**Background**

A brand selling science kits online wants a solar-powered DIY toy car. Children of eight and over build it at home or in class, then run it in the sun. Most returns of such kits come from cars that were built but don't run, or from pieces broken in the post.

**Goals**

- Run from a solar panel rated 1.5 V and 0.13 W in full sun, with no battery.
- Start on a smooth floor with the sun at 45 degrees, and reach at least 0.5 m/s in full sun.
- Go together without glue, soldering or any setting by eye or feel, using one small hand tool from the bag and household scissors.
- Leave the builder free to rearrange the pieces afterwards.

**Constraints**

- Volume: 100,000 kits a year.
- Built size: at most 90 mm long, 80 mm wide and 50 mm high, loose leads aside. Mass: at most 50 g.
- Clear objects 3 mm high on the floor.
- Packed kit: at most 25 mm thick, to travel as a large letter.
- Withstand a hand pressing with 30 N on the motor, 15 N on the panel and 15 N sideways on a wheel, and a fall from a 0.7 m table.
- Dry use, indoors and out. Toy safety to EN 71-1.
- Cost: US$2.20 a kit, bagged.

The maker is a toy-kit firm with its own moulding and packing. Its regular suppliers cover die casting, sheet metal, printed and cut goods, rubber, turned and wire parts, woodwork, small motors, electronics and standard hardware.

# The design

### What 0.13 W can move

The panel gives about 85 mA at 1.5 V. A 40 g car weighs 0.39 N. With friction of 0.25 on 2 mm axles, the bearings take 0.39 N × 0.25 × 1 mm = 0.1 mN m. Floor and collars take about as much again, so I plan for 0.2 mN m at the driven axle. There is no body shell, because weight costs drag.

An ordinary battery-toy winding can idle on more current than this panel has. I specify a 130-size motor wound to 8 ohm, idling at 25 mA and 2,400 rpm. It gives 5.2 mN m per ampere above its idle current. With the sun at 45 degrees the panel gives about 60 mA, so the shaft has 5.2 × 0.035 = 0.18 mN m. Driving the axle directly would leave little or nothing over there.

One 4.4:1 stage at 90% raises that to 0.7 mN m, and to 1.2 mN m in full sun. Two such stages would hold the car to 2,400 / 60 / 19.4 × 0.094 m = 0.19 m/s, which is too slow. One stage it is.

### Motor behind, panel in front

The motor lies across the rear of a flat deck and the panel lies in front of it. Putting the panel above the motor would shorten the deck, but it needs a support piece that straddles the motor. Side by side, both fit on a 60 × 38 mm plate, with the motor overhanging its rear edge by 7 mm. A 50 mm wheelbase with 30 mm wheels makes the car 80 mm long.

Wheel size follows from the gear. A 44-tooth gear of module 0.5 is 23 mm across its tips, so a 30 mm wheel leaves 3.5 mm under it. A 28 mm wheel would leave 2.5 mm and miss the target.

### A deck that can be rebuilt

Legs moulded onto the deck would save brackets and screws, but they would fix the car in one form. I use a plain ABS plate, 2 mm thick, with 68 holes of 1.8 mm and four separate steel brackets. Every hole is a pilot for the same flat-ended 2.3 × 3 mm thread-forming screw. At this volume, cored holes add nothing to the cycle, while drilling would.

Two long windows take about 1 g out of the plate and leave rails 5, 10 and 5 mm wide. A 15 N press on the panel bends them by 15 × 33.9 × 16.1 / 50 = 164 N mm. Less four holes, the section is 12.8 × 2² / 6 = 8.5 mm³, so the stress is 19 MPa. ABS yields near 40 MPa. A press near one side loads that rail harder; its stress has still to be worked out, and the rail widened if it would yield.

### Gears that mesh without setting

This is where home-built cars fail. If the builder places the motor by eye, sliding it 3 mm back at the same height opens the centres to 14.4 mm, and the tooth tips barely touch. So the plate has a seat 0.4 mm deep in the motor's own outline. The axle has 0.15 mm of play in its holes, so the centres are 13.60 mm on the floor and 13.75 mm lifted. Backlash is then about 0.16 and 0.27 mm.

A metal saddle would need another stamping and more screws. One nylon cable tie costs less. It goes down through a short window and up behind the plate. The motor overhangs the plate's rear edge, so the tie pulls the can forward against the seat as well as down.

Both gears are moulded acetal. The pinion is 5 mm long and the gear's teeth are 1.6 mm wide, so axle end play can't lose the mesh.

### Axles that can't be pushed on too far

Each axle is 63 mm of plated 2 mm C45 wire, turning directly in 2.15 mm holes in the brackets. At these speeds and loads separate bushes would only add cost.

The wheels are pushed on until the axle meets the floor of a blind bore. Loose LDPE collars fill the room between hubs, gear and brackets. This leaves 0.8 mm of end play on both axles with nothing to set. The rear wheels stand 1.5 mm toward the gear side. Without that shift, the rim would touch the end of the pinion.

Wheels and gears have 2.1 mm bores with three small ribs reaching in to 1.9 mm. The ribs crush, so the fit tolerates moulding scatter. I estimate up to 50 N to push on a wheel, to be tried on samples.

### Hands on the car

A 30 N press on the middle of the motor, 2.2 mm behind the axle and with the front held down, puts 30 × 52.2 / 50 / 2 = 15.7 N on each rear wheel. On the gear side, the axle sees 15.7 × 11.1 / 0.785 = 222 MPa, well below the yield of drawn C45, about 500 MPa.

The bracket feet lie on top of the plate, so this press pulls on the screws. I estimate 50 N on a screw against 170 N to strip its thread.

A 15 N push on a wheel bends one bracket leg about the plate's lower edge. The worst section, beside the leg's spare hole, reaches about 160 MPa. Soft DC01 typically yields near 200 MPa but may yield at 140, so the leg isn't sure to hold. It must get thicker sheet or a steel with a higher guaranteed yield.

### How each piece is made

- **Plate, wheels, gears and collars** are injection moulded. The wheel's tread steps down from its middle, so its staggered ribs leave a simple two-part mould.
- **Brackets** are 0.6 mm steel from a progressive die, tumbled and nickel plated.
- **Axles** are cut from drawn wire and pointed, then plated.
- **The panel's pad** is a 32 mm disc die cut from double-sided foam tape. It bears on all three rails.
- **Motor, panel, screws, screwdriver, tie and leads** are bought.

### Two leads and no switch

A red and a yellow lead come soldered to the panel. Their bare ends twist round the motor's terminals, red at the rear and yellow at the front. Swapping them reverses the car. Shade stops it.

### Building and taking apart

1. Screw the brackets on, each leg pushed against the plate's edge.
2. Push the pinion onto the motor, lay the motor in its seat, tighten the tie and trim it.
3. Start the gear on an axle, add a short collar, and push a wheel home, which carries both to their places. Pass this axle through the rear brackets.
4. Pass the front axle through with one wheel and long collar on, then fit the remaining collars and wheels.
5. Stick down the pad and panel, and twist on the leads.

Wheels pull off again, though crushed ribs grip less each time; how many refits they stand is to be tested. Removing the motor means cutting the tie.

### Check against the brief

- **Supply:** met, one 1.5 V, 0.13 W panel and no battery.
- **Start at 45 degrees:** 0.7 mN m against 0.2 by estimate; to be tested with the special winding.
- **Speed:** about 0.8 m/s by estimate against 0.5; to be tested.
- **Built size:** met, 80 mm long, under 69 mm wide with end play, and 43 mm high with the tie's tail trimmed to 4 mm, against 90, 80 and 50.
- **Mass:** about 40 g by estimate against 50; to be weighed.
- **Floor clearance:** met, 3.5 mm under the gear against 3.
- **Packed thickness:** the thickest piece, the motor on its flat, is 16 mm, and two stacked wheels are 19 mm. The full bag is to be tested, also for breakage in the post.
- **Hand loads:** the axle has margin by calculation, and so have the plate rails under a centred press. An off-centre press is still to be worked out. The bracket leg needs its stronger steel or thicker sheet first; then the leg, the screw threads and the plate under the motor are to be tested.
- **Fall from a table:** to be tested.
- **Dry use outdoors:** to be tested; gears and bearings are open to grit.
- **No glue or soldering:** met; the pad is self-adhesive.
- **Tools:** met, the bag holds a PH0 screwdriver with a 3 mm shank and a handle at most 15 mm thick; scissors trim the tie.
- **No setting by eye or feel:** met for axles and gears, which stops or seats place. Missed for the pad and panel, which are placed by eye, and for the tie, which is tightened by feel. A moulded tray that plugs into the plate's holes must replace the pad, and a rubber strap of fixed length, hooked to the plate, must replace the tie. Their hold, mass and cost have to be worked out. Push-on forces for small hands are to be tested.
- **Rearranging:** met for brackets and axles, with 64 holes besides the four in use (some under the motor and pad) and a second axle height in each bracket. Missed for the motor and panel, which need a new tie or pad when moved. So the strap and tray must come off whole and fit elsewhere on the plate.
- **EN 71-1:** to be tested. Axle ends are buried in the hubs. Screws 5 mm long would stand 2.4 mm out below the plate, where they could scratch fingers. These are 3 mm long and flat-ended, and stand out 3 − 0.6 − 2 = 0.4 mm; their grip is to be tested.
- **Volume:** met in the choice of processes; all made pieces come from moulds, dies or a wire cutter.
- **Cost:** not costed; every piece and the bagging must be priced against US$2.20 before release. Cored holes and bush-free bearings serve it.

Two weak spots remain. Lifted off the floor, the gears' contact ratio falls to an estimated 1.08, so they may rattle there. The hard plastic wheels may also slip briefly at a full-sun start. Both are to be tried on samples; wheels that keep spinning need a softer tread.

I haven't yet put the strap, the tray or the stronger bracket leg into the model that follows. All three hold up its release, because the car must go together without setting and withstand a push on a wheel.

design.py (build123d, millimetres) builds the pieces and their assembly, and ends with product, the parts list, where each made piece names the folder of its shop programs. Its other words: bodies: what moves as one, the first standing still; joins: how the copies of a body hold; joints: a tree, each at 0 in the pose drawn; flexible: thin and springy; couples: gears, screws, belts and cables; rolls: how it runs on the floor; cables: drawn only; order: each copy with the way it comes from, and how far; show: about six seconds of the product at work; along: threaded on before the wire is fixed; in_place: wound, tied or threaded where it sits; yearly: how many are made in a year; spec: the ratings, loads, sizes and flows of such a product; drives: what moves each axis.

FILE: design.py
"""Solar toy car kit: a panel feeds a 130 motor, which drives the rear axle through one spur stage."""
import math

from build123d import *


# Shafts and fits
SHAFT_D = 2  # toy standard "2A": the axles are plain drawn wire, the motor shaft is ground
PILOT_BORE = 2.1  # the collars slip on with it, and it leads the shaft into each wheel and gear
CRUSH_RIBS, CRUSH_BORE, CRUSH_ARC = 3, 1.9, 15
LEAD_IN = 0.3
END_PLAY = 0.8  # of each axle, left when both of its wheels are pushed home
DRAFT = 1

# Plate
PLATE_L, PLATE_W, PLATE_T = 60, 38, 2
PLATE_CORNER, PLATE_EDGE = 0.6, 0.3
GRID, COLUMNS, INNER_ROWS = 5, 12, 6
EDGE_ROW = 16.5
PLATE_HOLE = 1.8  # pilot for a 2.3 thread-forming screw
SHORT_WINDOW, SHORT_WINDOW_AT = (6, 5), (-18.3, 7.5)
LONG_WINDOW, LONG_WINDOW_AT = (30, 9), (10, 9.5)  # under the panel
WINDOW_CORNER = 0.6
SEAT_DEPTH = 0.4  # the motor lies in a shallow seat of its own outline, which sets the mesh and stops it sliding
SEAT_PLAY = 0.3  # at the cap's end, so that a long motor still lies flat

# Bracket, and its flanged thread-forming screw (PWB 2.3 x 3, flat-ended)
SHEET, BEND_R = 0.6, 0.3
BRACKET_W, FOOT_HOLE, FOOT_MARGIN, FOOT_CORNER = 9, 2.4, 2.4, 0.3
LEG_IN = PLATE_W / 2 - EDGE_ROW  # the leg is pushed against the plate's edge, which props it and keeps it from turning
AXLE_DROP, SPARE_DROP = 6.4, 3.2  # the leg's two holes, below the plate's top face; both clear the plate, and this car uses the lower
AXLE_HOLE, LEG_TIP_R, LEG_SHOULDER = 2.15, 2.3, 0.8
SCREW_D, SCREW_L, SCREW_PITCH, SCREW_POINT = 2.3, 3, 0.8, 0.3  # it bites the plate's whole thickness and stands out only 0.4, to spare fingers: 170 N to strip, 50 N under a hand on the motor
HEAD_D, HEAD_H, HEAD_RIM, HEAD_TOP, HEAD_CURVE = 3.7, 1.6, 0.7, 2.4, 1.3
HEAD_FLANGE_D, HEAD_FLANGE_T = 4.8, 0.4
RECESS_SPAN, RECESS_W, RECESS_DEPTH = 2.2, 0.55, 1.1  # cross recess PH0

# Wheel: z = 0 is the middle of the tread, +z the outer face
WHEEL_D, TREAD_W = 30, 8
TREAD_RIBS, RIB_H, RIB_ROOT, RIB_TIP, ROW_STEP = 80, 0.28, 0.8, 0.55, 0.36
SIPES, SIPE_W, SIPE_DEPTH, SIPE_L, SIPE_SLANT = 60, 0.4, 0.2, 2.4, 40
BEAD_D, BEAD_H = 25, 0.2
FACE_D, FACE_H, FACE_T, FACE_SLOPE = 23.6, 0.7, 1.2, 0.1
RIM_BORE, RIM_HAUNCH, RIM_FILLET = 26.8, (2.4, 1), 1
SPOKES, SPOKE_W, OPENING_IN, OPENING_OUT, OPENING_CORNER = 6, 2.4, 4.8, 10, 0.7
DIMPLE_D, DIMPLE_AT, RING_D, RING_W, MARK_DEPTH = 1, 3.7, 4.4, 0.45, 0.35
HUB_D, HUB_PROUD, HUB_FILLET = 5.2, 0.8, 0.5
HUB_BORE_L, HUB_GRIP = 7.8, 3.5  # the axle stops on the floor of the bore
STAY_T, STAY_AT_HUB, STAY_AT_RIM, STAY_SAG = 0.8, 4.6, 2.2, 1.8  # ribs behind the spokes

# Axles and collars
WHEELBASE = (COLUMNS - 2) * GRID
AXLE_L = 63
REAR_SHIFT = 1.5  # the rear wheels stand toward the gears, so that the rim clears the pinion
COLLAR_D = 4.6  # loose spacers between the hubs and the brackets or gear

# Gears: module 0.5, 20 degrees, 44 : 10
MODULE, PRESSURE_ANGLE, TOOTH_THINNING, ROOT_ROUND = 0.5, 20, 0.04, 0.17
GEAR_TEETH, GEAR_W = 44, 1.6
GEAR_HUB_D = 4.6  # on the inner side only
PINION_TEETH, PINION_L, PINION_Y = 10, 5, 19.5
PINION_GRIP = 2  # short ribs spare the thin wall; the shaft stops on the floor of the bore
RATIO = GEAR_TEETH / PINION_TEETH

# Motor, frame size 130: z = 0 is the can's front face, +z the shaft, +y the terminals
CAN_D, CAN_FLATS, CAN_L, CAN_WALL, CAN_EDGE, CAN_CORNER = 20, 15, 20, 0.5, 1, 1.2
NOSE_D, NOSE_H = 6, 1.6
TAB_W, TAB_L, TAB_IN, TAB_RELIEF = 2.8, 3.2, 0.6, (0.5, 1.5)
CAP_L, CAP_EDGE = 5, 0.6
CAP_WALL, CAP_SPIGOT = 1.4, 1.5
BOSS_D, BOSS_H, BOSS_FLAT, BOSS_KEY = 10, 2, 4.1, 1.5
BOSS_STEP = (2.5, 0.4)  # across the boss's end: above the axis, deep
BLOCK = (8.6, 1, 3.2)  # terminal block on the cap: across, high, along
STRIP_T, STRIP_W, TERMINAL_TIP, TERMINAL_EYE, TERMINAL_UP = 0.2, 1.8, 7.6, 0.9, 0.45
MOTOR_SHAFT_L, MOTOR_SHAFT_OUT = 37.5, 9.5
MOTOR_BORE, BUSH_L = 2.04, 1.6
MAGNET_BORE, MAGNET_L, MAGNET_FOOT, SPRING_WIRE = 13.8, 12, 4.6, 0.6
POLES, ROTOR_D, ROTOR_L, ROTOR_MID, ROTOR_HUB = 3, 13, 8, -9.5, 4.4
POLE_NECK, POLE_SHOE, POLE_GAP = 2, 1.1, 2.4
COIL_FROM, COIL_H, COIL_BUILD = 2.3, 2.2, 1.8
COMMUTATOR_D, COMMUTATOR_L, SEGMENT_T, SEGMENT_GAP = 4, 4, 0.3, 0.6
FLANGE_D, FLANGE_T, SPACER_D, ROTOR_PLAY = 6, 1, 3.4, 0.15
LUG = (0.8, 0.6, 3)  # indents in the lower flat that stop the magnets
BRUSH_KNEE, BRUSH_PRESS = 5, 0.03
MOTOR_FACE_Y = 14
MOTOR_SETBACK = 2.2  # behind the rear axle: centres 13.60 on the floor and 13.75 lifted, for 0.16 and 0.27 of backlash

# Cable tie
TIE_W, TIE_T, TIE_Y = 2.5, 0.9, 7.9
TIE_HEAD, TIE_HEAD_X, TIE_TAIL = (4, 4, 2.8), 1.8, 4

# Solar panel and its pad
PANEL, PANEL_X, PANEL_T, PANEL_EDGE = 34, 8.9, 2.1, 1.4  # its front edge leaves a 3 mm driver room at the screws
BACKING_T, BACKING_IN = 1, 0.3
CELLS, CELL_L, CELL_W, CELL_GAP, CELL_T, CELL_X = 3, 30, 9.5, 0.4, 0.3, 0.5
FINGERS, FINGER_W, BUS_W, GRID_T = 7, 0.15, 1.1, 0.05
SOLDER_D, SOLDER_H, SOLDER_AT = 3, 0.5, (-15, 6.6)
PAD_D, PAD_T, PAD_X = 32, 2, 10.2  # its edge stands out at the front; it spans the long windows and bears on all three rails
LEAD_D, CORE_D, CORE_TURNS = 1.2, 0.35, 3

# Places in the car
AXLE_Z = WHEEL_D / 2
REAR_X, FRONT_X = -WHEELBASE / 2, WHEELBASE / 2
DECK_Z = AXLE_Z + AXLE_DROP
MOTOR_X, MOTOR_Z = REAR_X - MOTOR_SETBACK, DECK_Z - SEAT_DEPTH + CAN_FLATS / 2
MESH_LEAN = math.degrees(math.atan2(MOTOR_SETBACK, MOTOR_Z - AXLE_Z))  # of the line of centres, rearward
THRUST_Y = EDGE_ROW + LEG_IN + SHEET + END_PLAY / 2
HUB_Y = AXLE_L / 2 - HUB_BORE_L
WHEEL_Y = HUB_Y + HUB_PROUD + TREAD_W / 2
FRONT_COLLAR_L = HUB_Y - THRUST_Y
COLLAR_L = FRONT_COLLAR_L - REAR_SHIFT
GEAR_L = 2 * REAR_SHIFT
PINION_BORE_L = MOTOR_FACE_Y + MOTOR_SHAFT_OUT - PINION_Y
PANEL_Z = DECK_Z + PAD_T
BRUSH_Z = -CAN_L - BLOCK[2] / 2
TERMINAL_Y = CAN_FLATS / 2 + TERMINAL_UP
EYE_X = TERMINAL_TIP - STRIP_W / 2
CAP_FLOOR = -CAN_L - CAP_L + CAP_WALL
COMMUTATOR_Z = CAP_FLOOR + ROTOR_PLAY
BUSH_Z = NOSE_H - CAN_WALL - BUSH_L
WHEEL_TURNS, SCREW_TURN, SEGMENT_TURN = (0, 30, -6, -10), 30, -25  # how each stands about its own axis
ON_FLOOR = (Align.CENTER, Align.CENTER, Align.MIN)
HANGING = (Align.CENTER, Align.CENTER, Align.MAX)


def polar(radius, degrees):
    return radius * math.cos(math.radians(degrees)), radius * math.sin(math.radians(degrees))


def plate_windows():
    return [(size, (x, side * y)) for size, (x, y) in ((SHORT_WINDOW, SHORT_WINDOW_AT), (LONG_WINDOW, LONG_WINDOW_AT)) for side in (-1, 1)]


def plate_holes():
    """The grid, less the places that a window takes."""
    columns = [(k - (COLUMNS - 1) / 2) * GRID for k in range(COLUMNS)]
    rows = [-EDGE_ROW, *((k - (INNER_ROWS - 1) / 2) * GRID for k in range(INNER_ROWS)), EDGE_ROW]
    return [(x, y) for x in columns for y in rows if not any(abs(x - u) < l / 2 + PLATE_HOLE and abs(y - v) < w / 2 for (l, w), (u, v) in plate_windows())]


def motor_seat():
    """The room that the motor takes, in the plate's frame."""
    with BuildPart() as seat:
        extrude(far(MOTOR_X, MOTOR_FACE_Y, PLATE_T - SEAT_DEPTH + CAN_FLATS / 2) * can_outline(), CAN_L + CAP_L + SEAT_PLAY, dir=(0, -1, 0))
    return seat.part


def make_plate():
    """Underside at z = 0."""
    with BuildPart() as plate:
        with BuildSketch():
            RectangleRounded(PLATE_L, PLATE_W, PLATE_CORNER)
        extrude(amount=PLATE_T, taper=DRAFT)
        fillet(plate.edges().group_by(Axis.Z)[-1], PLATE_EDGE)
        with BuildSketch():
            for size, at in plate_windows():
                with Locations(at):
                    RectangleRounded(*size, WINDOW_CORNER)
        extrude(amount=PLATE_T, taper=DRAFT, mode=Mode.SUBTRACT)
        with Locations(*plate_holes()):
            Hole(PLATE_HOLE / 2)
        add(motor_seat(), mode=Mode.SUBTRACT)
    return plate.part


def make_bracket():
    """Origin under the foot, between its holes; the leg hangs down at +y."""
    outside = LEG_IN + SHEET
    with BuildPart() as bracket:
        with BuildSketch(Plane.YZ) as angle:
            Polygon((-FOOT_MARGIN, 0), (LEG_IN, 0), (LEG_IN, -LEG_SHOULDER), (outside, -LEG_SHOULDER), (outside, SHEET), (-FOOT_MARGIN, SHEET), align=None)
            fillet(angle.vertices().sort_by_distance((LEG_IN, 0, 0))[0], BEND_R)
            fillet(angle.vertices().sort_by_distance((outside, SHEET, 0))[0], BEND_R + SHEET)
        extrude(amount=BRACKET_W / 2, both=True)
        fillet(bracket.edges().filter_by(Axis.Z).group_by(Axis.Y)[0], FOOT_CORNER)
        with GridLocations(GRID, 0, 2, 1):
            Cylinder(FOOT_HOLE / 2, SHEET, align=ON_FLOOR, mode=Mode.SUBTRACT)
        with BuildSketch(Plane.XZ.offset(-outside)):
            with BuildLine():
                flank = leg_flank()
                Polyline(flank, (BRACKET_W / 2, -LEG_SHOULDER), (-BRACKET_W / 2, -LEG_SHOULDER), (-flank[0], flank[1]))
                ThreePointArc((-flank[0], flank[1]), (0, -AXLE_DROP - LEG_TIP_R), flank)
            make_face()
            with Locations((0, -AXLE_DROP), (0, -SPARE_DROP)):
                Circle(AXLE_HOLE / 2, mode=Mode.SUBTRACT)
        extrude(amount=SHEET, dir=(0, -1, 0))
    return bracket.part


def leg_flank():
    """Where the leg's slanted edge runs into its round tip."""
    across, down = BRACKET_W / 2, AXLE_DROP - LEG_SHOULDER
    x, z = polar(LEG_TIP_R, math.degrees(math.atan2(down, across) - math.acos(LEG_TIP_R / math.hypot(across, down))))
    return x, z - AXLE_DROP


def make_screw():
    with BuildPart() as screw:
        with BuildSketch(Plane.XZ):
            with BuildLine():
                Polyline((HEAD_TOP / 2, HEAD_H), (0, HEAD_H), (0, 0), (HEAD_FLANGE_D / 2, 0), (HEAD_FLANGE_D / 2, HEAD_FLANGE_T), (HEAD_D / 2, HEAD_FLANGE_T), (HEAD_D / 2, HEAD_RIM))
                RadiusArc((HEAD_TOP / 2, HEAD_H), (HEAD_D / 2, HEAD_RIM), HEAD_CURVE)
            make_face()
        revolve(axis=Axis.Z)
        fillet(screw.edges().filter_by(GeomType.CIRCLE).group_by(SortBy.RADIUS)[-1].sort_by(Axis.Z)[-1], HEAD_FLANGE_T / 2)
        Cylinder(SCREW_D / 2, SCREW_L, align=HANGING)
        chamfer(screw.edges().sort_by(Axis.Z)[0], SCREW_POINT)
        for plane in (Plane.XZ, Plane.YZ):
            with BuildSketch(plane):
                Polygon((-RECESS_SPAN / 2, HEAD_H), (-RECESS_W / 2, HEAD_H - RECESS_DEPTH), (RECESS_W / 2, HEAD_H - RECESS_DEPTH), (RECESS_SPAN / 2, HEAD_H), align=None)
            extrude(amount=RECESS_W / 2, both=True, mode=Mode.SUBTRACT)
    return screw.part


def make_axle():
    with BuildPart() as axle:
        Cylinder(SHAFT_D / 2, AXLE_L)
        chamfer(axle.edges().filter_by(GeomType.CIRCLE), LEAD_IN)
    return axle.part


def pilot_bore(start, end):
    """The room of a bore, with a lead-in where the shaft enters."""
    r = PILOT_BORE / 2
    with BuildPart() as bore:
        with BuildSketch(Plane.XZ):
            Polygon((0, start), (r + LEAD_IN, start), (r, start + LEAD_IN), (r, end), (0, end), align=None)
        revolve(axis=Axis.Z)
    return bore.part


def push_bore(start, end, grip):
    """A pilot bore that narrows over its last stretch, in ribs that begin with a ramp."""
    r, ramp = PILOT_BORE / 2, end - grip - LEAD_IN
    with BuildPart() as rib:
        with BuildSketch(Plane.XZ):
            Polygon((r, ramp), (r + LEAD_IN, ramp), (r + LEAD_IN, end), (CRUSH_BORE / 2, end), (CRUSH_BORE / 2, end - grip), align=None)
        revolve(axis=Axis.Z, revolution_arc=CRUSH_ARC)
    with BuildPart() as bore:
        add(pilot_bore(start, end))
        with PolarLocations(0, CRUSH_RIBS):
            add(rib.part, mode=Mode.SUBTRACT)
    return bore.part


def pinion_bore():
    return push_bore(0, PINION_BORE_L, PINION_GRIP)


def spacer(length):
    with BuildPart() as collar:
        with BuildSketch():
            Circle(COLLAR_D / 2)
        extrude(amount=length, taper=DRAFT)
        add(pilot_bore(0, length), mode=Mode.SUBTRACT)
    return collar.part


def make_collar():
    return spacer(COLLAR_L)


def make_front_collar():
    return spacer(FRONT_COLLAR_L)


def wheel_hollow():
    """Half section of the room inside the rim."""
    back, floor, r = -TREAD_W / 2, TREAD_W / 2 + FACE_H - FACE_T, RIM_BORE / 2
    lean, haunch = math.tan(math.radians(DRAFT)), floor - RIM_HAUNCH[1]
    with BuildSketch(Plane.XZ) as section:
        Polygon((0, back), (r, back), (r - lean * (haunch - back), haunch), (r - RIM_HAUNCH[0], floor), (0, floor), align=None)
        fillet(section.vertices().sort_by(Axis.X)[-2], RIM_FILLET)
    return section.sketch


def tread_rib(root, z, length, stagger=0):
    with BuildPart() as rib:
        with BuildSketch(Plane.XY.offset(z)):
            with PolarLocations(root, 1, stagger * 180 / TREAD_RIBS):
                Polygon((-RIB_H / 2, -RIB_ROOT / 2), (RIB_H, -RIB_TIP / 2), (RIB_H, RIB_TIP / 2), (-RIB_H / 2, RIB_ROOT / 2), align=None)
        extrude(amount=length, taper=DRAFT)
    return rib.part


def make_wheel():
    """The tread steps down row by row from its middle, so the staggered ribs leave a two-plate mould."""
    row, side, lean = TREAD_W / 4, TREAD_W / 2, math.tan(math.radians(DRAFT))
    crown, shoulder = WHEEL_D / 2 - RIB_H, WHEEL_D / 2 - RIB_H - ROW_STEP
    face, floor, hub_end = side + FACE_H, side + FACE_H - FACE_T, -side - HUB_PROUD
    tread = [(crown - row * lean, row), (shoulder, row), (shoulder - row * lean, side)]
    with BuildPart() as wheel:
        with BuildSketch(Plane.XZ):
            Polygon((0, -side), *((r, -z) for r, z in reversed(tread)), (crown, 0), *tread,
                    (BEAD_D / 2 + BEAD_H, side), (BEAD_D / 2, side + BEAD_H), (FACE_D / 2 + FACE_SLOPE, side + BEAD_H), (FACE_D / 2, face), (0, face), align=None)
        revolve(axis=Axis.Z)
        revolve(wheel_hollow(), Axis.Z, mode=Mode.SUBTRACT)

        # hub, and a stay behind each spoke
        with BuildSketch(Plane.XY.offset(floor)):
            Circle(HUB_D / 2 + (floor - hub_end) * lean)
        extrude(amount=hub_end - floor, taper=DRAFT)
        fillet(wheel.edges().filter_by(GeomType.CIRCLE).sort_by_distance((0, 0, floor))[0], HUB_FILLET)
        with BuildPart(mode=Mode.PRIVATE) as stay:
            for way in (-1, 1):
                with BuildSketch(Plane.XZ.offset(way * STAY_T / 2).rotated((way * DRAFT, 0, 0))):
                    with BuildLine():
                        inner, outer = (HUB_D / 2 - RIB_H, floor - STAY_AT_HUB), (RIM_BORE / 2 + RIB_H, floor - STAY_AT_RIM)
                        Polyline(inner, (inner[0], floor + BEAD_H), (outer[0], floor + BEAD_H), outer)
                        SagittaArc(inner, outer, STAY_SAG)
                    make_face()
            loft(ruled=True)
        with PolarLocations(0, SPOKES, 180 / SPOKES):
            add(stay.part)
        add(push_bore(hub_end, hub_end + HUB_BORE_L, HUB_GRIP), mode=Mode.SUBTRACT)

        # openings between the spokes, dimples and centre ring
        with BuildSketch(Plane.XY.offset(face)) as openings:
            Circle(OPENING_OUT)
            RegularPolygon(OPENING_IN, SPOKES, major_radius=False, rotation=180 / SPOKES, mode=Mode.SUBTRACT)
            with PolarLocations(OPENING_OUT, SPOKES, 180 / SPOKES):
                Rectangle(2 * OPENING_OUT, SPOKE_W, mode=Mode.SUBTRACT)
            fillet(openings.vertices(), OPENING_CORNER)
        extrude(amount=-FACE_T, mode=Mode.SUBTRACT)
        with BuildSketch(Plane.XY.offset(face)):
            Circle(RING_D / 2)
            Circle(RING_D / 2 - RING_W, mode=Mode.SUBTRACT)
            with PolarLocations(DIMPLE_AT, SPOKES):
                Circle(DIMPLE_D / 2)
        extrude(amount=-MARK_DEPTH, mode=Mode.SUBTRACT)

        # slanted sipes in the sidewall
        with BuildSketch(Plane.XY.offset(side)):
            with PolarLocations(BEAD_D / 2 + 3 * BEAD_H, SIPES):
                Rectangle(SIPE_L, SIPE_W, rotation=-SIPE_SLANT, align=(Align.MIN, Align.CENTER))
        extrude(amount=-SIPE_DEPTH, mode=Mode.SUBTRACT)

        # four staggered rows of tread ribs
        short = row - 1.5 * SIPE_DEPTH
        ribs = [tread_rib(crown, 0, row), tread_rib(shoulder, row, short, 1), tread_rib(crown, 0, -row, 1), tread_rib(shoulder, -row, -short)]
        with PolarLocations(0, TREAD_RIBS):
            add(ribs)
    return wheel.part


def gear_outline(teeth):
    """Involute teeth with round roots; the first tooth points along +x."""
    pitch = MODULE * teeth / 2
    base, tip, root = pitch * math.cos(math.radians(PRESSURE_ANGLE)), pitch + MODULE, pitch - 1.25 * MODULE
    foot = root + ROOT_ROUND
    start = max(base, foot)

    def involute(r):
        angle = math.acos(min(base / r, 1))
        return math.degrees(math.tan(angle) - angle)

    def half(r):
        return 90 / teeth - math.degrees(TOOTH_THINNING / 2 / pitch) + involute(pitch) - involute(r)

    with BuildSketch() as outline:
        with BuildLine():
            for k in range(teeth):
                at, step = 360 * k / teeth, 360 / teeth
                for way in (-1, 1):
                    ThreePointArc(*(polar(r, at + way * half(r)) for r in (start, (start + tip) / 2, tip)))
                    if foot < base:
                        Line(polar(foot, at + way * half(foot)), polar(base, at + way * half(base)))
                ThreePointArc(polar(tip, at - half(tip)), polar(tip, at), polar(tip, at + half(tip)))
                ThreePointArc(polar(foot, at + half(foot)), polar(root, at + step / 2), polar(foot, at + step - half(foot)))
        make_face()
    return outline.sketch


def make_spur_gear():
    """z = 0 is the end of the hub that runs against the bracket; the bore grips under the teeth."""
    with BuildPart() as gear:
        extrude(Pos(0, 0, GEAR_L - GEAR_W) * gear_outline(GEAR_TEETH), GEAR_W, dir=(0, 0, 1))
        with BuildSketch(Plane.XY.offset(GEAR_L - GEAR_W)):
            Circle(GEAR_HUB_D / 2)
        extrude(amount=GEAR_W - GEAR_L, taper=DRAFT)
        add(push_bore(0, GEAR_L, GEAR_W), mode=Mode.SUBTRACT)
    return gear.part


def make_pinion():
    with BuildPart() as pinion:
        extrude(gear_outline(PINION_TEETH), PINION_L, dir=(0, 0, 1))
        add(pinion_bore(), mode=Mode.SUBTRACT)
    return pinion.part


def can_outline(inset=0, z=0):
    with BuildSketch(Plane.XY.offset(z)) as outline:
        Circle(CAN_D / 2 - inset)
        Rectangle(CAN_D + 1, CAN_FLATS - 2 * inset, mode=Mode.INTERSECT)
        fillet(outline.vertices(), max(CAN_CORNER - inset, CAN_WALL))
    return outline.sketch


def make_motor_can():
    r = CAN_D / 2
    with BuildPart() as can:
        extrude(can_outline(), -CAN_L)
        fillet(can.edges().group_by(Axis.Z)[-1], CAN_EDGE)
        Cylinder(NOSE_D / 2, NOSE_H, align=ON_FLOOR)
        fillet(can.edges().sort_by(Axis.Z)[-1], CAN_WALL)
        with BuildPart(mode=Mode.SUBTRACT) as room:
            extrude(can_outline(CAN_WALL, -CAN_WALL), CAN_WALL - CAN_L)
            fillet(room.edges().group_by(Axis.Z)[-1], CAN_EDGE - CAN_WALL)
        with Locations((0, 0, BUSH_Z)):
            Cylinder(NOSE_D / 2 - CAN_WALL, BUSH_L, align=ON_FLOOR, mode=Mode.SUBTRACT)
        Hole(SPACER_D / 2)
        with Locations((0, CAN_WALL - CAN_FLATS / 2, ROTOR_MID)):
            with GridLocations(2 * MAGNET_FOOT - LUG[0], 0, 2, 1):
                Box(*LUG, align=(Align.CENTER, Align.MIN, Align.CENTER))
        # two tabs, bent in to hold the cap
        with Locations((0, 0, -CAN_L)):
            with GridLocations(CAN_D, TAB_W + TAB_RELIEF[0], 2, 2):
                Box(4 * CAN_WALL, *TAB_RELIEF, align=ON_FLOOR, mode=Mode.SUBTRACT)
        with BuildSketch(Plane.XZ):
            Polygon((r - CAN_WALL, -CAN_L), (r - CAN_WALL - TAB_IN, -CAN_L - TAB_L), (r - TAB_IN, -CAN_L - TAB_L), (math.sqrt(r ** 2 - (TAB_W / 2) ** 2), -CAN_L), align=None)
            mirror(about=Plane.YZ)
        extrude(amount=TAB_W / 2, both=True)
    return can.part


def brush_section():
    """One strip is terminal, brush arm and brush."""
    down, knee, touch = BLOCK[0] / 2, BRUSH_KNEE, COMMUTATOR_D / 2 - BRUSH_PRESS
    with BuildSketch(Plane.XY.offset(BRUSH_Z)) as section:
        Polygon((TERMINAL_TIP, TERMINAL_Y + STRIP_T), (down, TERMINAL_Y + STRIP_T), (down, knee), (touch, touch / 2), (touch, -touch),
                (touch + STRIP_T, -touch), (touch + STRIP_T, touch / 2 - STRIP_T / 3), (down + STRIP_T, knee - STRIP_T / 3), (down + STRIP_T, TERMINAL_Y), (TERMINAL_TIP, TERMINAL_Y), align=None)
    return section.sketch


def make_motor_brush():
    """z = 0 is the middle of the strip's width."""
    with BuildPart() as brush:
        extrude(Pos(0, 0, -BRUSH_Z) * brush_section(), STRIP_W / 2, both=True)
        fillet(brush.edges().filter_by(Axis.Y).group_by(Axis.X)[-1], STRIP_W / 3)
        with Locations(Location((EYE_X, TERMINAL_Y, 0), (90, 0, 0))):
            Cylinder(TERMINAL_EYE / 2, 4 * STRIP_T, mode=Mode.SUBTRACT)
    return brush.part


def make_motor_cap():
    r, back = CAN_D / 2, -CAN_L - CAP_L
    with BuildPart() as cap:
        extrude(can_outline(0, -CAN_L), -CAP_L)
        fillet(cap.edges().group_by(Axis.Z)[0], CAP_EDGE)
        extrude(can_outline(CAN_WALL, -CAN_L), CAP_SPIGOT)
        with BuildSketch(Plane.XY.offset(back)):
            Circle(BOSS_D / 2)
            with Locations((0, BOSS_FLAT)):
                Rectangle(BOSS_D, BOSS_D, align=(Align.CENTER, Align.MIN), mode=Mode.SUBTRACT)
        extrude(amount=-BOSS_H)
        fillet(cap.edges().group_by(Axis.Z)[0], CAP_EDGE)
        with Locations((0, BOSS_FLAT, back)):
            Box(BOSS_KEY, BOSS_KEY, BOSS_H, align=HANGING, mode=Mode.SUBTRACT)
        with Locations((0, BOSS_STEP[0], back - BOSS_H)):
            Box(BOSS_D, BOSS_D, BOSS_STEP[1], align=(Align.CENTER, Align.MIN, Align.MIN), mode=Mode.SUBTRACT)
        with Locations((0, CAN_FLATS / 2, -CAN_L)):
            Box(*BLOCK, align=(Align.CENTER, Align.MIN, Align.MAX))
        extrude(can_outline(CAP_WALL, CAP_FLOOR), CAP_L + CAP_SPIGOT, mode=Mode.SUBTRACT)
        Cylinder(MOTOR_BORE / 2, MOTOR_SHAFT_L, align=HANGING, mode=Mode.SUBTRACT)
        # seats for the can's tabs and slots for the brushes
        with BuildSketch(Plane.XZ):
            Polygon((r - CAN_WALL, -CAN_L), (r - CAN_WALL - TAB_IN, -CAN_L - TAB_L), (r - TAB_IN, -CAN_L - TAB_L), (r - TAB_IN, back), (r, back), (r, -CAN_L), align=None)
            mirror(about=Plane.YZ)
        extrude(amount=TAB_W / 2 + TAB_RELIEF[0] / 2, both=True, mode=Mode.SUBTRACT)
        for strip in (brush_section(), mirror(brush_section(), Plane.YZ, mode=Mode.PRIVATE)):
            extrude(strip, STRIP_W / 2, both=True, mode=Mode.SUBTRACT)
    return cap.part


def make_motor_bush():
    with BuildPart() as bush:
        Cylinder(NOSE_D / 2 - CAN_WALL, BUSH_L, align=ON_FLOOR)
        Hole(MOTOR_BORE / 2)
    return bush.part


def make_motor_magnet():
    with BuildPart() as magnet:
        with BuildSketch():
            add(can_outline(CAN_WALL))
            Circle(MAGNET_BORE / 2, mode=Mode.SUBTRACT)
            split(bisect_by=Plane.YZ.offset(MAGNET_FOOT))
        extrude(amount=MAGNET_L / 2, both=True)
    return magnet.part


def make_magnet_spring():
    """A U of wire that wedges the magnets apart."""
    x, bow = MAGNET_FOOT - SPRING_WIRE / 2, MAGNET_L / 2 + SPRING_WIRE
    with BuildPart() as spring:
        with BuildLine(Plane.XZ) as wire:
            FilletPolyline((-x, -MAGNET_L / 2), (-x, bow), (x, bow), (x, -MAGNET_L / 2), radius=MAGNET_FOOT / 2)
        with BuildSketch(Plane(wire.line @ 0, z_dir=wire.line % 0)):
            Circle(SPRING_WIRE / 2)
        sweep()
    return spring.part


def make_motor_shaft():
    with BuildPart() as shaft:
        with Locations((0, 0, MOTOR_SHAFT_OUT)):
            Cylinder(SHAFT_D / 2, MOTOR_SHAFT_L, align=HANGING)
        chamfer(shaft.edges().filter_by(GeomType.CIRCLE), LEAD_IN)
    return shaft.part


def make_rotor_stack():
    with BuildPart() as stack:
        with BuildSketch():
            Circle(ROTOR_D / 2)
            Circle(ROTOR_D / 2 - POLE_SHOE, mode=Mode.SUBTRACT)
            with PolarLocations(ROTOR_D / 2, POLES, 180 / POLES):
                Rectangle(4 * POLE_SHOE, POLE_GAP, mode=Mode.SUBTRACT)
            Circle(ROTOR_HUB / 2)
            with PolarLocations(0, POLES):
                Rectangle((ROTOR_D - POLE_SHOE) / 2, POLE_NECK, align=(Align.MIN, Align.CENTER))
            Circle(SHAFT_D / 2, mode=Mode.SUBTRACT)
        extrude(amount=ROTOR_L / 2, both=True)
    return stack.part


def make_rotor_coil():
    """The winding as one block, without its ends to the commutator"""
    with BuildPart() as coil:
        with BuildSketch(Plane.YZ.offset(COIL_FROM)):
            RectangleRounded(POLE_NECK + 2 * COIL_BUILD, ROTOR_L + 2 * COIL_BUILD, COIL_BUILD)
            Rectangle(POLE_NECK, ROTOR_L, mode=Mode.SUBTRACT)
        extrude(amount=COIL_H)
    return coil.part


def make_commutator_core():
    with BuildPart() as core:
        with Locations((0, 0, COMMUTATOR_Z)):
            Cylinder(COMMUTATOR_D / 2 - SEGMENT_T, ROTOR_MID - ROTOR_L / 2 - COMMUTATOR_Z, align=ON_FLOOR)
        with Locations((0, 0, COMMUTATOR_Z + COMMUTATOR_L)):
            Cylinder(FLANGE_D / 2, FLANGE_T, align=ON_FLOOR)
        Hole(SHAFT_D / 2, MOTOR_SHAFT_L)
    return core.part


def make_commutator_segment():
    with BuildPart() as segment:
        with BuildSketch(Plane.XZ):
            with Locations((COMMUTATOR_D / 2, COMMUTATOR_Z)):
                Rectangle(SEGMENT_T, COMMUTATOR_L, align=(Align.MAX, Align.MIN))
        revolve(axis=Axis.Z, revolution_arc=360 / POLES - math.degrees(2 * SEGMENT_GAP / COMMUTATOR_D))
    return segment.part


def make_rotor_spacer():
    with BuildPart() as spacer:
        with Locations((0, 0, ROTOR_MID + ROTOR_L / 2)):
            Cylinder(SPACER_D / 2, BUSH_Z - ROTOR_PLAY - ROTOR_MID - ROTOR_L / 2, align=ON_FLOOR)
        Hole(SHAFT_D / 2)
    return spacer.part


def tie_leaves(centre, radius, edge, side):
    """Where the taut tie leaves a curve of the can for the plate's lower edge; side is 1 at the front, -1 at the rear."""
    across, down = edge[0] - centre[0], edge[1] - centre[1]
    u, v = polar(radius, math.degrees(math.atan2(down, across) + side * math.acos(radius / math.hypot(across, down))))
    return centre[0] + u, centre[1] + v


def make_cable_tie():
    """As pulled tight: down through the short window, under the plate and up behind it. One closed band, without teeth and pawl"""
    under, top = SEAT_DEPTH - CAN_FLATS / 2 - PLATE_T, CAN_FLATS / 2
    window, edge = (SHORT_WINDOW_AT[0] - SHORT_WINDOW[0] / 2 - MOTOR_X, under), (-PLATE_L / 2 - MOTOR_X, under)
    heel = (-math.sqrt((CAN_D / 2 - CAN_CORNER) ** 2 - (top - CAN_CORNER) ** 2), CAN_CORNER - top)
    with BuildSketch() as bundle:
        add(can_outline())
        Polygon(tie_leaves(heel, CAN_CORNER, edge, -1), edge, window, tie_leaves((0, 0), CAN_D / 2, window, 1), align=None)
    with BuildPart() as tie:
        with BuildSketch():
            offset(bundle.sketch, TIE_T)
            add(bundle.sketch, mode=Mode.SUBTRACT)
        extrude(amount=TIE_W / 2, both=True)
        with BuildPart() as head:
            with Locations((TIE_HEAD_X, top, 0)):
                Box(TIE_HEAD[0], TIE_HEAD[2], TIE_HEAD[1], align=(Align.CENTER, Align.MIN, Align.CENTER))
            fillet(head.edges().group_by(Axis.Y)[-1] + head.edges().filter_by(Axis.Y), TIE_T / 2)
        with Locations((TIE_HEAD_X, top + TIE_HEAD[2], 0)):
            Box(2 * TIE_T, TIE_T, TIE_W + TIE_T / 3, mode=Mode.SUBTRACT)
            with Locations((TIE_T / 2, -TIE_T / 2, 0)):
                Box(TIE_T, TIE_TAIL + TIE_T / 2, TIE_W, align=(Align.CENTER, Align.MIN, Align.CENTER))
    return tie.part


def make_panel_backing():
    with BuildPart() as backing:
        Box(PANEL - 2 * BACKING_IN, PANEL - 2 * BACKING_IN, BACKING_T, align=ON_FLOOR)
    return backing.part


def make_panel_cell():
    with BuildPart() as cell:
        Box(CELL_L, CELL_W, CELL_T, align=ON_FLOOR)
    return cell.part


def make_cell_contact():
    """A cell's fingers and bus ribbon. The series links from cell to cell and to the pads are not drawn"""
    with BuildPart() as contact:
        with BuildSketch():
            with GridLocations(0, (CELL_W + CELL_GAP) / FINGERS, 1, FINGERS):
                Rectangle(CELL_L, FINGER_W)
            with Locations((CELL_L / 2, 0)):
                Rectangle(BUS_W, CELL_W, align=(Align.MAX, Align.CENTER))
        extrude(amount=GRID_T)
    return contact.part


def cell_rows():
    return [(k - (CELLS - 1) / 2) * (CELL_W + CELL_GAP) for k in range(CELLS)]


def make_panel_potting():
    with BuildPart() as potting:
        Box(PANEL, PANEL, PANEL_T, align=ON_FLOOR)
        fillet(potting.edges().group_by(Axis.Z)[-1], PANEL_EDGE)
        add(make_panel_backing(), mode=Mode.SUBTRACT)
        # the epoxy's thin clear skin over the cells is not drawn
        with Locations(*((CELL_X, y, PANEL_T) for y in cell_rows())):
            Box(CELL_L, CELL_W, CELL_T, align=HANGING, mode=Mode.SUBTRACT)
    return potting.part


def make_panel_terminal():
    with BuildPart() as terminal:
        Cylinder(SOLDER_D / 2, SOLDER_H, align=HANGING)
        fillet(terminal.edges().sort_by(Axis.Z)[0], SOLDER_H / 2)
    return terminal.part


def make_pad():
    with BuildPart() as pad:
        with BuildSketch():
            Circle(PAD_D / 2)
        extrude(amount=PAD_T)
    return pad.part


def near(x, y, z, turn=0):
    """+z toward -y; the piece's +x stands at turn, measured from the car's +x toward the top."""
    return Location((x, y, z), (90, 0, turn))


def far(x, y, z, turn=0):
    """+z toward +y; turn as for near."""
    return Location((x, y, z), (-90, 0, -turn))

if __name__ == "__main__":
    bracket, screw, axle, collar, front_collar, wheel = make_bracket(), make_screw(), make_axle(), make_collar(), make_front_collar(), make_wheel()
    magnet, brush, coil, segment = make_motor_magnet(), make_motor_brush(), make_rotor_coil(), make_commutator_segment()
    cell, contact, terminal = make_panel_cell(), make_cell_contact(), make_panel_terminal()
    corners = [(x, side) for x in (REAR_X, FRONT_X) for side in (-1, 1)]
    bolts = [(x + math.copysign(GRID / 2, x), side * EDGE_ROW) for x, side in corners]
    motor = far(MOTOR_X, MOTOR_FACE_Y, MOTOR_Z, 180)
    panel = Pos(PANEL_X, 0, PANEL_Z)
    assembly = Compound(children=[
        Pos(0, 0, DECK_Z - PLATE_T) * make_plate(),  # Plate-1
        *[Location((x, side * EDGE_ROW, DECK_Z), (0, 0, 90 - 90 * side)) * bracket for x, side in corners],  # Bracket
        *[Location((x, y, DECK_Z + SHEET), (0, 0, SCREW_TURN)) * screw for x, y in bolts],  # Screw
        far(REAR_X, REAR_SHIFT, AXLE_Z) * axle,  # Axle-1
        far(FRONT_X, 0, AXLE_Z) * axle,  # Axle-2
        far(REAR_X, THRUST_Y, AXLE_Z, 90 + MESH_LEAN + 180 / GEAR_TEETH) * make_spur_gear(),  # Spur gear-1
        near(REAR_X, -THRUST_Y, AXLE_Z) * collar,  # Collar-1
        far(REAR_X, THRUST_Y + GEAR_L, AXLE_Z) * collar,  # Collar-2
        near(FRONT_X, -THRUST_Y, AXLE_Z) * front_collar,  # Front collar-1
        far(FRONT_X, THRUST_Y, AXLE_Z) * front_collar,  # Front collar-2
        near(REAR_X, REAR_SHIFT - WHEEL_Y, AXLE_Z, WHEEL_TURNS[0]) * wheel,  # Wheel-1
        far(REAR_X, REAR_SHIFT + WHEEL_Y, AXLE_Z, WHEEL_TURNS[1]) * wheel,  # Wheel-2
        near(FRONT_X, -WHEEL_Y, AXLE_Z, WHEEL_TURNS[2]) * wheel,  # Wheel-3
        far(FRONT_X, WHEEL_Y, AXLE_Z, WHEEL_TURNS[3]) * wheel,  # Wheel-4
        far(MOTOR_X, PINION_Y, MOTOR_Z, MESH_LEAN - 90) * make_pinion(),  # Pinion-1
        motor * make_motor_can(),  # Motor can-1
        motor * make_motor_cap(),  # Motor cap-1
        motor * Pos(0, 0, BUSH_Z) * make_motor_bush(),  # Motor bush-1
        *[motor * Location((0, 0, ROTOR_MID), (0, 0, turn)) * magnet for turn in (0, 180)],  # Motor magnet
        motor * Pos(0, (CAN_FLATS - SPRING_WIRE) / 2 - CAN_WALL, ROTOR_MID) * make_magnet_spring(),  # Magnet spring-1
        *[motor * Location((0, 0, BRUSH_Z), (0, turn, 0)) * brush for turn in (0, 180)],  # Motor brush
        motor * make_motor_shaft(),  # Motor shaft-1
        motor * Pos(0, 0, ROTOR_MID) * make_rotor_stack(),  # Rotor stack-1
        *[motor * Location((0, 0, ROTOR_MID), (0, 0, 360 * k / POLES)) * coil for k in range(POLES)],  # Rotor coil
        motor * make_commutator_core(),  # Commutator core-1
        *[motor * Rot(0, 0, 360 * k / POLES + SEGMENT_TURN) * segment for k in range(POLES)],  # Commutator segment
        motor * make_rotor_spacer(),  # Rotor spacer-1
        near(MOTOR_X, TIE_Y, MOTOR_Z) * make_cable_tie(),  # Cable tie-1
        Pos(PAD_X, 0, DECK_Z) * make_pad(),  # Adhesive pad-1
        panel * make_panel_backing(),  # Panel backing-1
        *[panel * Pos(CELL_X, y, PANEL_T - CELL_T) * cell for y in cell_rows()],  # Panel cell
        *[panel * Pos(CELL_X, y, PANEL_T) * contact for y in cell_rows()],  # Cell contact
        panel * make_panel_potting(),  # Panel potting-1
        *[panel * Pos(SOLDER_AT[0], side * SOLDER_AT[1]) * terminal for side in (-1, 1)],  # Panel terminal
    ])


def lead(d, finish, points, start, end):
    """A wire on the chassis, running smoothly through its points."""
    ways = [start, *(tuple((Vector(b) - Vector(a)).normalized()) for a, b in zip(points, points[2:])), end]
    return {"d": d, "finish": finish, "through": [["chassis", list(p), list(w)] for p, w in zip(points, ways)]}


def twisted_end(start, side):
    """A lead's bare strands, wound round the terminal on that side of the motor's axis."""
    x, steps = MOTOR_X + side * (EYE_X - TERMINAL_EYE / 3) - CORE_TURNS * CORE_D / 2, 4 * CORE_TURNS
    turns = [(x + CORE_D * k / 4, STRIP_Y + (STRIP_W + CORE_D) / 2 * math.sin(k * math.pi / 2), STRIP_Z + (STRIP_T + CORE_D) / 2 * math.cos(k * math.pi / 2)) for k in range(steps + 1)]
    return lead(CORE_D, "copper", [start, *turns], (1, 0, 0), (0, 1, 0))


def copies(name, count):
    return [f"{name}-{k + 1}" for k in range(count)]


MOTOR = "DC motor size 130, solar winding of 8 ohm, 1.5 V, 25 mA and 2400 rpm without load"
SOLAR_PANEL = "epoxy solar panel 34 x 34, 1.5 V 85 mA"
STATOR = ["Motor can-1", "Motor cap-1", "Motor bush-1", *copies("Motor magnet", 2), "Magnet spring-1", *copies("Motor brush", 2)]
ROTOR = ["Motor shaft-1", "Rotor stack-1", *copies("Rotor coil", POLES), "Commutator core-1", *copies("Commutator segment", POLES), "Rotor spacer-1"]
PANEL_PARTS = ["Panel backing-1", *copies("Panel cell", CELLS), *copies("Cell contact", CELLS), "Panel potting-1", *copies("Panel terminal", 2)]
LEAD_Z = PANEL_Z - SOLDER_H - LEAD_D / 2
STRIP_Y, STRIP_Z = MOTOR_FACE_Y + BRUSH_Z, MOTOR_Z + TERMINAL_Y + STRIP_T / 2
RED_END = (MOTOR_X - TERMINAL_TIP, STRIP_Y, STRIP_Z + LEAD_D / 2)
YELLOW_END = (MOTOR_X + BLOCK[0] / 2 + LEAD_D / 2, STRIP_Y - STRIP_W / 2, STRIP_Z + LEAD_D / 2)
RED_LOOP = [(-9.5, -6, LEAD_Z), (-14, -8, 27), (-18, -12, 35), (-22, -13.5, 42), (-27.5, -13.5, 47.5), (-34, -13, 51.5), (-43, -12.5, 57), (-52, -11, 58.5),
            (-60.5, -8, 56.5), (-64.5, -5.5, 51.5), (-61.5, -4, 45), (-50, -4.5, 39.5), (-41, -6, 37.5)]
YELLOW_LOOP = [(-9.5, 6.5, LEAD_Z), (-13.5, 7.5, 27), (-16, 8, 37), (-21.5, 8.5, 51), (-26.5, 8.5, 62), (-30.5, 7.5, 68), (-34, 4, 71), (-36, -1.5, 71),
               (-36, -8.5, 67), (-34, -14, 60), (-31, -15.5, 51), (-28.5, -14, 43.5), (-26, -11.5, 39.5)]

product = {
    "name": "Solar toy car kit",
    "yearly": 100000,
    "pieces": {
        "Plate": {"folder": "plate", "material": "ABS", "finish": "#ffdc00 plastic"},
        "Bracket": {"folder": "bracket", "material": "steel DC01", "finish": "nickel"},
        "Axle": {"folder": "axle", "material": "steel C45", "finish": "nickel"},
        "Collar": {"folder": "collar", "material": "LDPE", "finish": "black plastic"},
        "Front collar": {"folder": "front_collar", "material": "LDPE", "finish": "black plastic"},
        "Wheel": {"folder": "wheel", "material": "PP", "finish": "#202022 plastic"},
        "Spur gear": {"folder": "spur_gear", "material": "acetal (POM)", "finish": "white plastic"},
        "Pinion": {"folder": "pinion", "material": "acetal (POM)", "finish": "white plastic"},
        "Adhesive pad": {"folder": "pad", "material": "foam", "finish": "white foam"},  # double-sided PE foam tape
        "Screw": {"bought": "flat-ended flanged pan-head thread-forming screw PWB 2.3 x 3", "material": "steel", "finish": "nickel", "grams": 0.2,
                  "threads": [{"male": True, "d": SCREW_D, "pitch": -SCREW_PITCH, "from": [0, 0, 0], "to": [0, 0, -SCREW_L]}]},
        "Cable tie": {"bought": "nylon cable tie 2.5 x 100", "material": "PA6", "finish": "#f4f2ea plastic", "grams": 0.25, "flexible": True},  # PA66
        "Motor can": {"bought": MOTOR, "material": "steel", "finish": "zinc steel", "grams": 5.6},
        "Motor cap": {"bought": MOTOR, "material": "PA6", "finish": "#ece6cf plastic", "grams": 1.1},
        "Motor bush": {"bought": MOTOR, "material": "sintered bronze", "finish": "bronze", "grams": 0.2},
        "Motor magnet": {"bought": MOTOR, "material": "ferrite", "finish": "dark grey paint", "grams": 2},
        "Magnet spring": {"bought": MOTOR, "material": "spring steel", "finish": "steel", "grams": 0.07},
        "Motor brush": {"bought": MOTOR, "material": "copper", "finish": "copper", "grams": 0.04},
        "Motor shaft": {"bought": MOTOR, "material": "steel", "finish": "steel", "grams": 0.93},
        "Rotor stack": {"bought": MOTOR, "material": "electrical steel M400-50A", "finish": "steel", "grams": 3.8},
        "Rotor coil": {"bought": MOTOR, "material": "copper", "finish": "copper", "grams": 0.55},
        "Commutator core": {"bought": MOTOR, "material": "PA6", "finish": "white plastic", "grams": 0.09},
        "Commutator segment": {"bought": MOTOR, "material": "copper", "finish": "copper", "grams": 0.04},
        "Rotor spacer": {"bought": MOTOR, "material": "PA6", "finish": "white plastic", "grams": 0.03},
        "Panel backing": {"bought": SOLAR_PANEL, "material": "FR4", "finish": "#1d5a36 plastic", "grams": 2.2},
        "Panel cell": {"bought": SOLAR_PANEL, "material": "silicon", "finish": "#242842 plastic", "grams": 0.22},
        "Cell contact": {"bought": SOLAR_PANEL, "material": "copper", "finish": "silver", "grams": 0.02},
        "Panel potting": {"bought": SOLAR_PANEL, "material": "epoxy", "finish": "#141416 plastic", "grams": 1.2},
        "Panel terminal": {"bought": SOLAR_PANEL, "material": "copper", "finish": "tin", "grams": 0.03},
    },
    "bodies": {
        "chassis": ["Plate-1"],
        "rear axle": ["Axle-1", "Spur gear-1", "Collar-1", "Collar-2", "Wheel-1", "Wheel-2"],
        "front axle": ["Axle-2", "Front collar-1", "Front collar-2", "Wheel-3", "Wheel-4"],
        "rotor": [*ROTOR, "Pinion-1"],
    },
    "joins": [
        *[[piece, "Axle-1", "press"] for piece in ("Spur gear-1", "Wheel-1", "Wheel-2")],
        *[[piece, "Axle-2", "press"] for piece in ("Wheel-3", "Wheel-4")],
        ["Pinion-1", "Motor shaft-1", "press"],
        # a ratchet strap, pulled tight, that draws the motor down and forward into its seat
        ["Cable tie-1", "Motor can-1", "tie"],
        ["Cable tie-1", "Plate-1", "tie"],
        # the pad is self-adhesive on both faces
        ["Adhesive pad-1", "Plate-1", "glue"],
        ["Panel backing-1", "Adhesive pad-1", "glue"],
        # inside the bought panel: the epoxy is cast on, the fingers are fired on, and only the ribbons are soldered
        *[[part, "Panel potting-1", "glue"] for part in ("Panel backing-1", *copies("Panel cell", CELLS))],
        *[[contact, cell, "solder"] for contact, cell in zip(copies("Cell contact", CELLS), copies("Panel cell", CELLS))],
    ],
    "joints": [
        {"name": "rear axle", "type": "hinge", "on": "chassis", "moves": "rear axle", "at": [REAR_X, 0, AXLE_Z], "axis": [0, 1, 0]},
        {"name": "front axle", "type": "hinge", "on": "chassis", "moves": "front axle", "at": [FRONT_X, 0, AXLE_Z], "axis": [0, 1, 0]},
        {"name": "motor shaft", "type": "hinge", "on": "chassis", "moves": "rotor", "at": [MOTOR_X, 0, MOTOR_Z], "axis": [0, 1, 0]},
    ],
    "couples": [{"follows": "motor shaft", "drive": "rear axle", "ratio": -RATIO, "between": ["Pinion-1", "Spur gear-1"]}],
    # The motor gives (1.5 V - 25 mA x 8 ohm) / 251 rad/s = 5.2 mN m an ampere above its own 25 mA; the gears are 4.4 : 1 at 90%.
    # Peak: the panel's 85 mA in full sun gives 1.2 mN m at the axle. Rated: 60 mA, with the sun at 45 degrees, gives 0.7. Lifted, the axle runs at 545 rpm.
    "drives": [{"joint": "rear axle", "by": ["Motor can-1", "Motor shaft-1"], "rated": 0.0007, "peak": 0.0012, "speed": 3270}],
    "rolls": {"along": [1, 0, 0], "wheels": [["rear axle", "Wheel-1"], ["rear axle", "Wheel-2"], ["front axle", "Wheel-3"], ["front axle", "Wheel-4"]], "driven_by": "rear axle"},
    # One rail: the solar panel, 1.5 V and 85 mA in full sun. It feeds the motor directly, with no driver, switch or battery; shade stops the car.
    # Red lead: the panel's plus pad to the motor's rear terminal. Yellow lead: the minus pad to the front terminal. Both 0.1 mm2.
    # Each lead is one wire; its stripped end is listed as a cable of its own
    "cables": [
        lead(LEAD_D, "#e8283c plastic", [(PANEL_X + SOLDER_AT[0], -SOLDER_AT[1], LEAD_Z), *RED_LOOP, RED_END], (-1, 0, 0), (1, -0.3, -0.1)),
        lead(LEAD_D, "#f5e020 plastic", [(PANEL_X + SOLDER_AT[0], SOLDER_AT[1], LEAD_Z), *YELLOW_LOOP, YELLOW_END], (-1, 0, 0), (1, 0.6, -0.2)),
        twisted_end(RED_END, -1),
        twisted_end(YELLOW_END, 1),
    ],
    "order": [
        {"put": ["Plate-1"]},
        {"put": copies("Bracket", 4), "from": [0, 0, 1], "travel": 15},
        {"put": copies("Screw", 4), "from": [0, 0, 1], "travel": 10},
        {"group": "motor", "steps": [{"put": [*STATOR, *ROTOR]}, {"put": ["Pinion-1"], "from": [0, 1, 0], "travel": 10}]},
        {"put": ["@motor"], "from": [0, 0, 1], "travel": 25},
        {"put": ["Cable tie-1"], "in_place": "tied"},
        # the gear is only started on the axle; the wheel, pushed home, carries collar and gear to their places
        {"group": "geared axle", "steps": [{"put": ["Axle-1"]}, *({"put": [piece], "from": [0, 1, 0], "travel": 20} for piece in ("Spur gear-1", "Collar-2", "Wheel-2"))]},
        {"put": ["@geared axle"], "from": [0, 1, 0], "travel": 60},
        {"group": "free axle", "steps": [{"put": ["Axle-2"]}, *({"put": [piece], "from": [0, 1, 0], "travel": 20} for piece in ("Front collar-2", "Wheel-4"))]},
        {"put": ["@free axle"], "from": [0, 1, 0], "travel": 60},
        {"put": ["Collar-1", "Front collar-1"], "from": [0, -1, 0], "travel": 20},
        {"put": ["Wheel-1", "Wheel-3"], "from": [0, -1, 0], "travel": 15},
        {"put": ["Adhesive pad-1"], "from": [0, 0, 1], "travel": 20},
        {"put": PANEL_PARTS, "from": [0, 0, 1], "travel": 20},
    ],
    "show": [{"move": {"rear axle": 720}, "seconds": 6}],
    # Loads: the motor's stall torque, and a hand that presses on the motor, on the panel and against a wheel.
    # A wheel twisted by hand turns the motor; if that is blocked, the hubs slip at about 0.04 N m, before the teeth give.
    "spec": {"size": [80, 68, 43], "grams": 40, "volts": 1.5, "watts": 0.13, "loads": [
        {"joint": "rear axle", "newton_metres": 0.0015},
        {"on": "Motor can-1", "newtons": 30, "way": [0, 0, -1]},
        {"on": "Panel potting-1", "newtons": 15, "way": [0, 0, -1]},
        {"on": "Wheel-1", "newtons": 15, "way": [0, 1, 0], "at": [REAR_X, REAR_SHIFT - WHEEL_Y - TREAD_W / 2 - FACE_H, AXLE_Z]},
    ]},
}
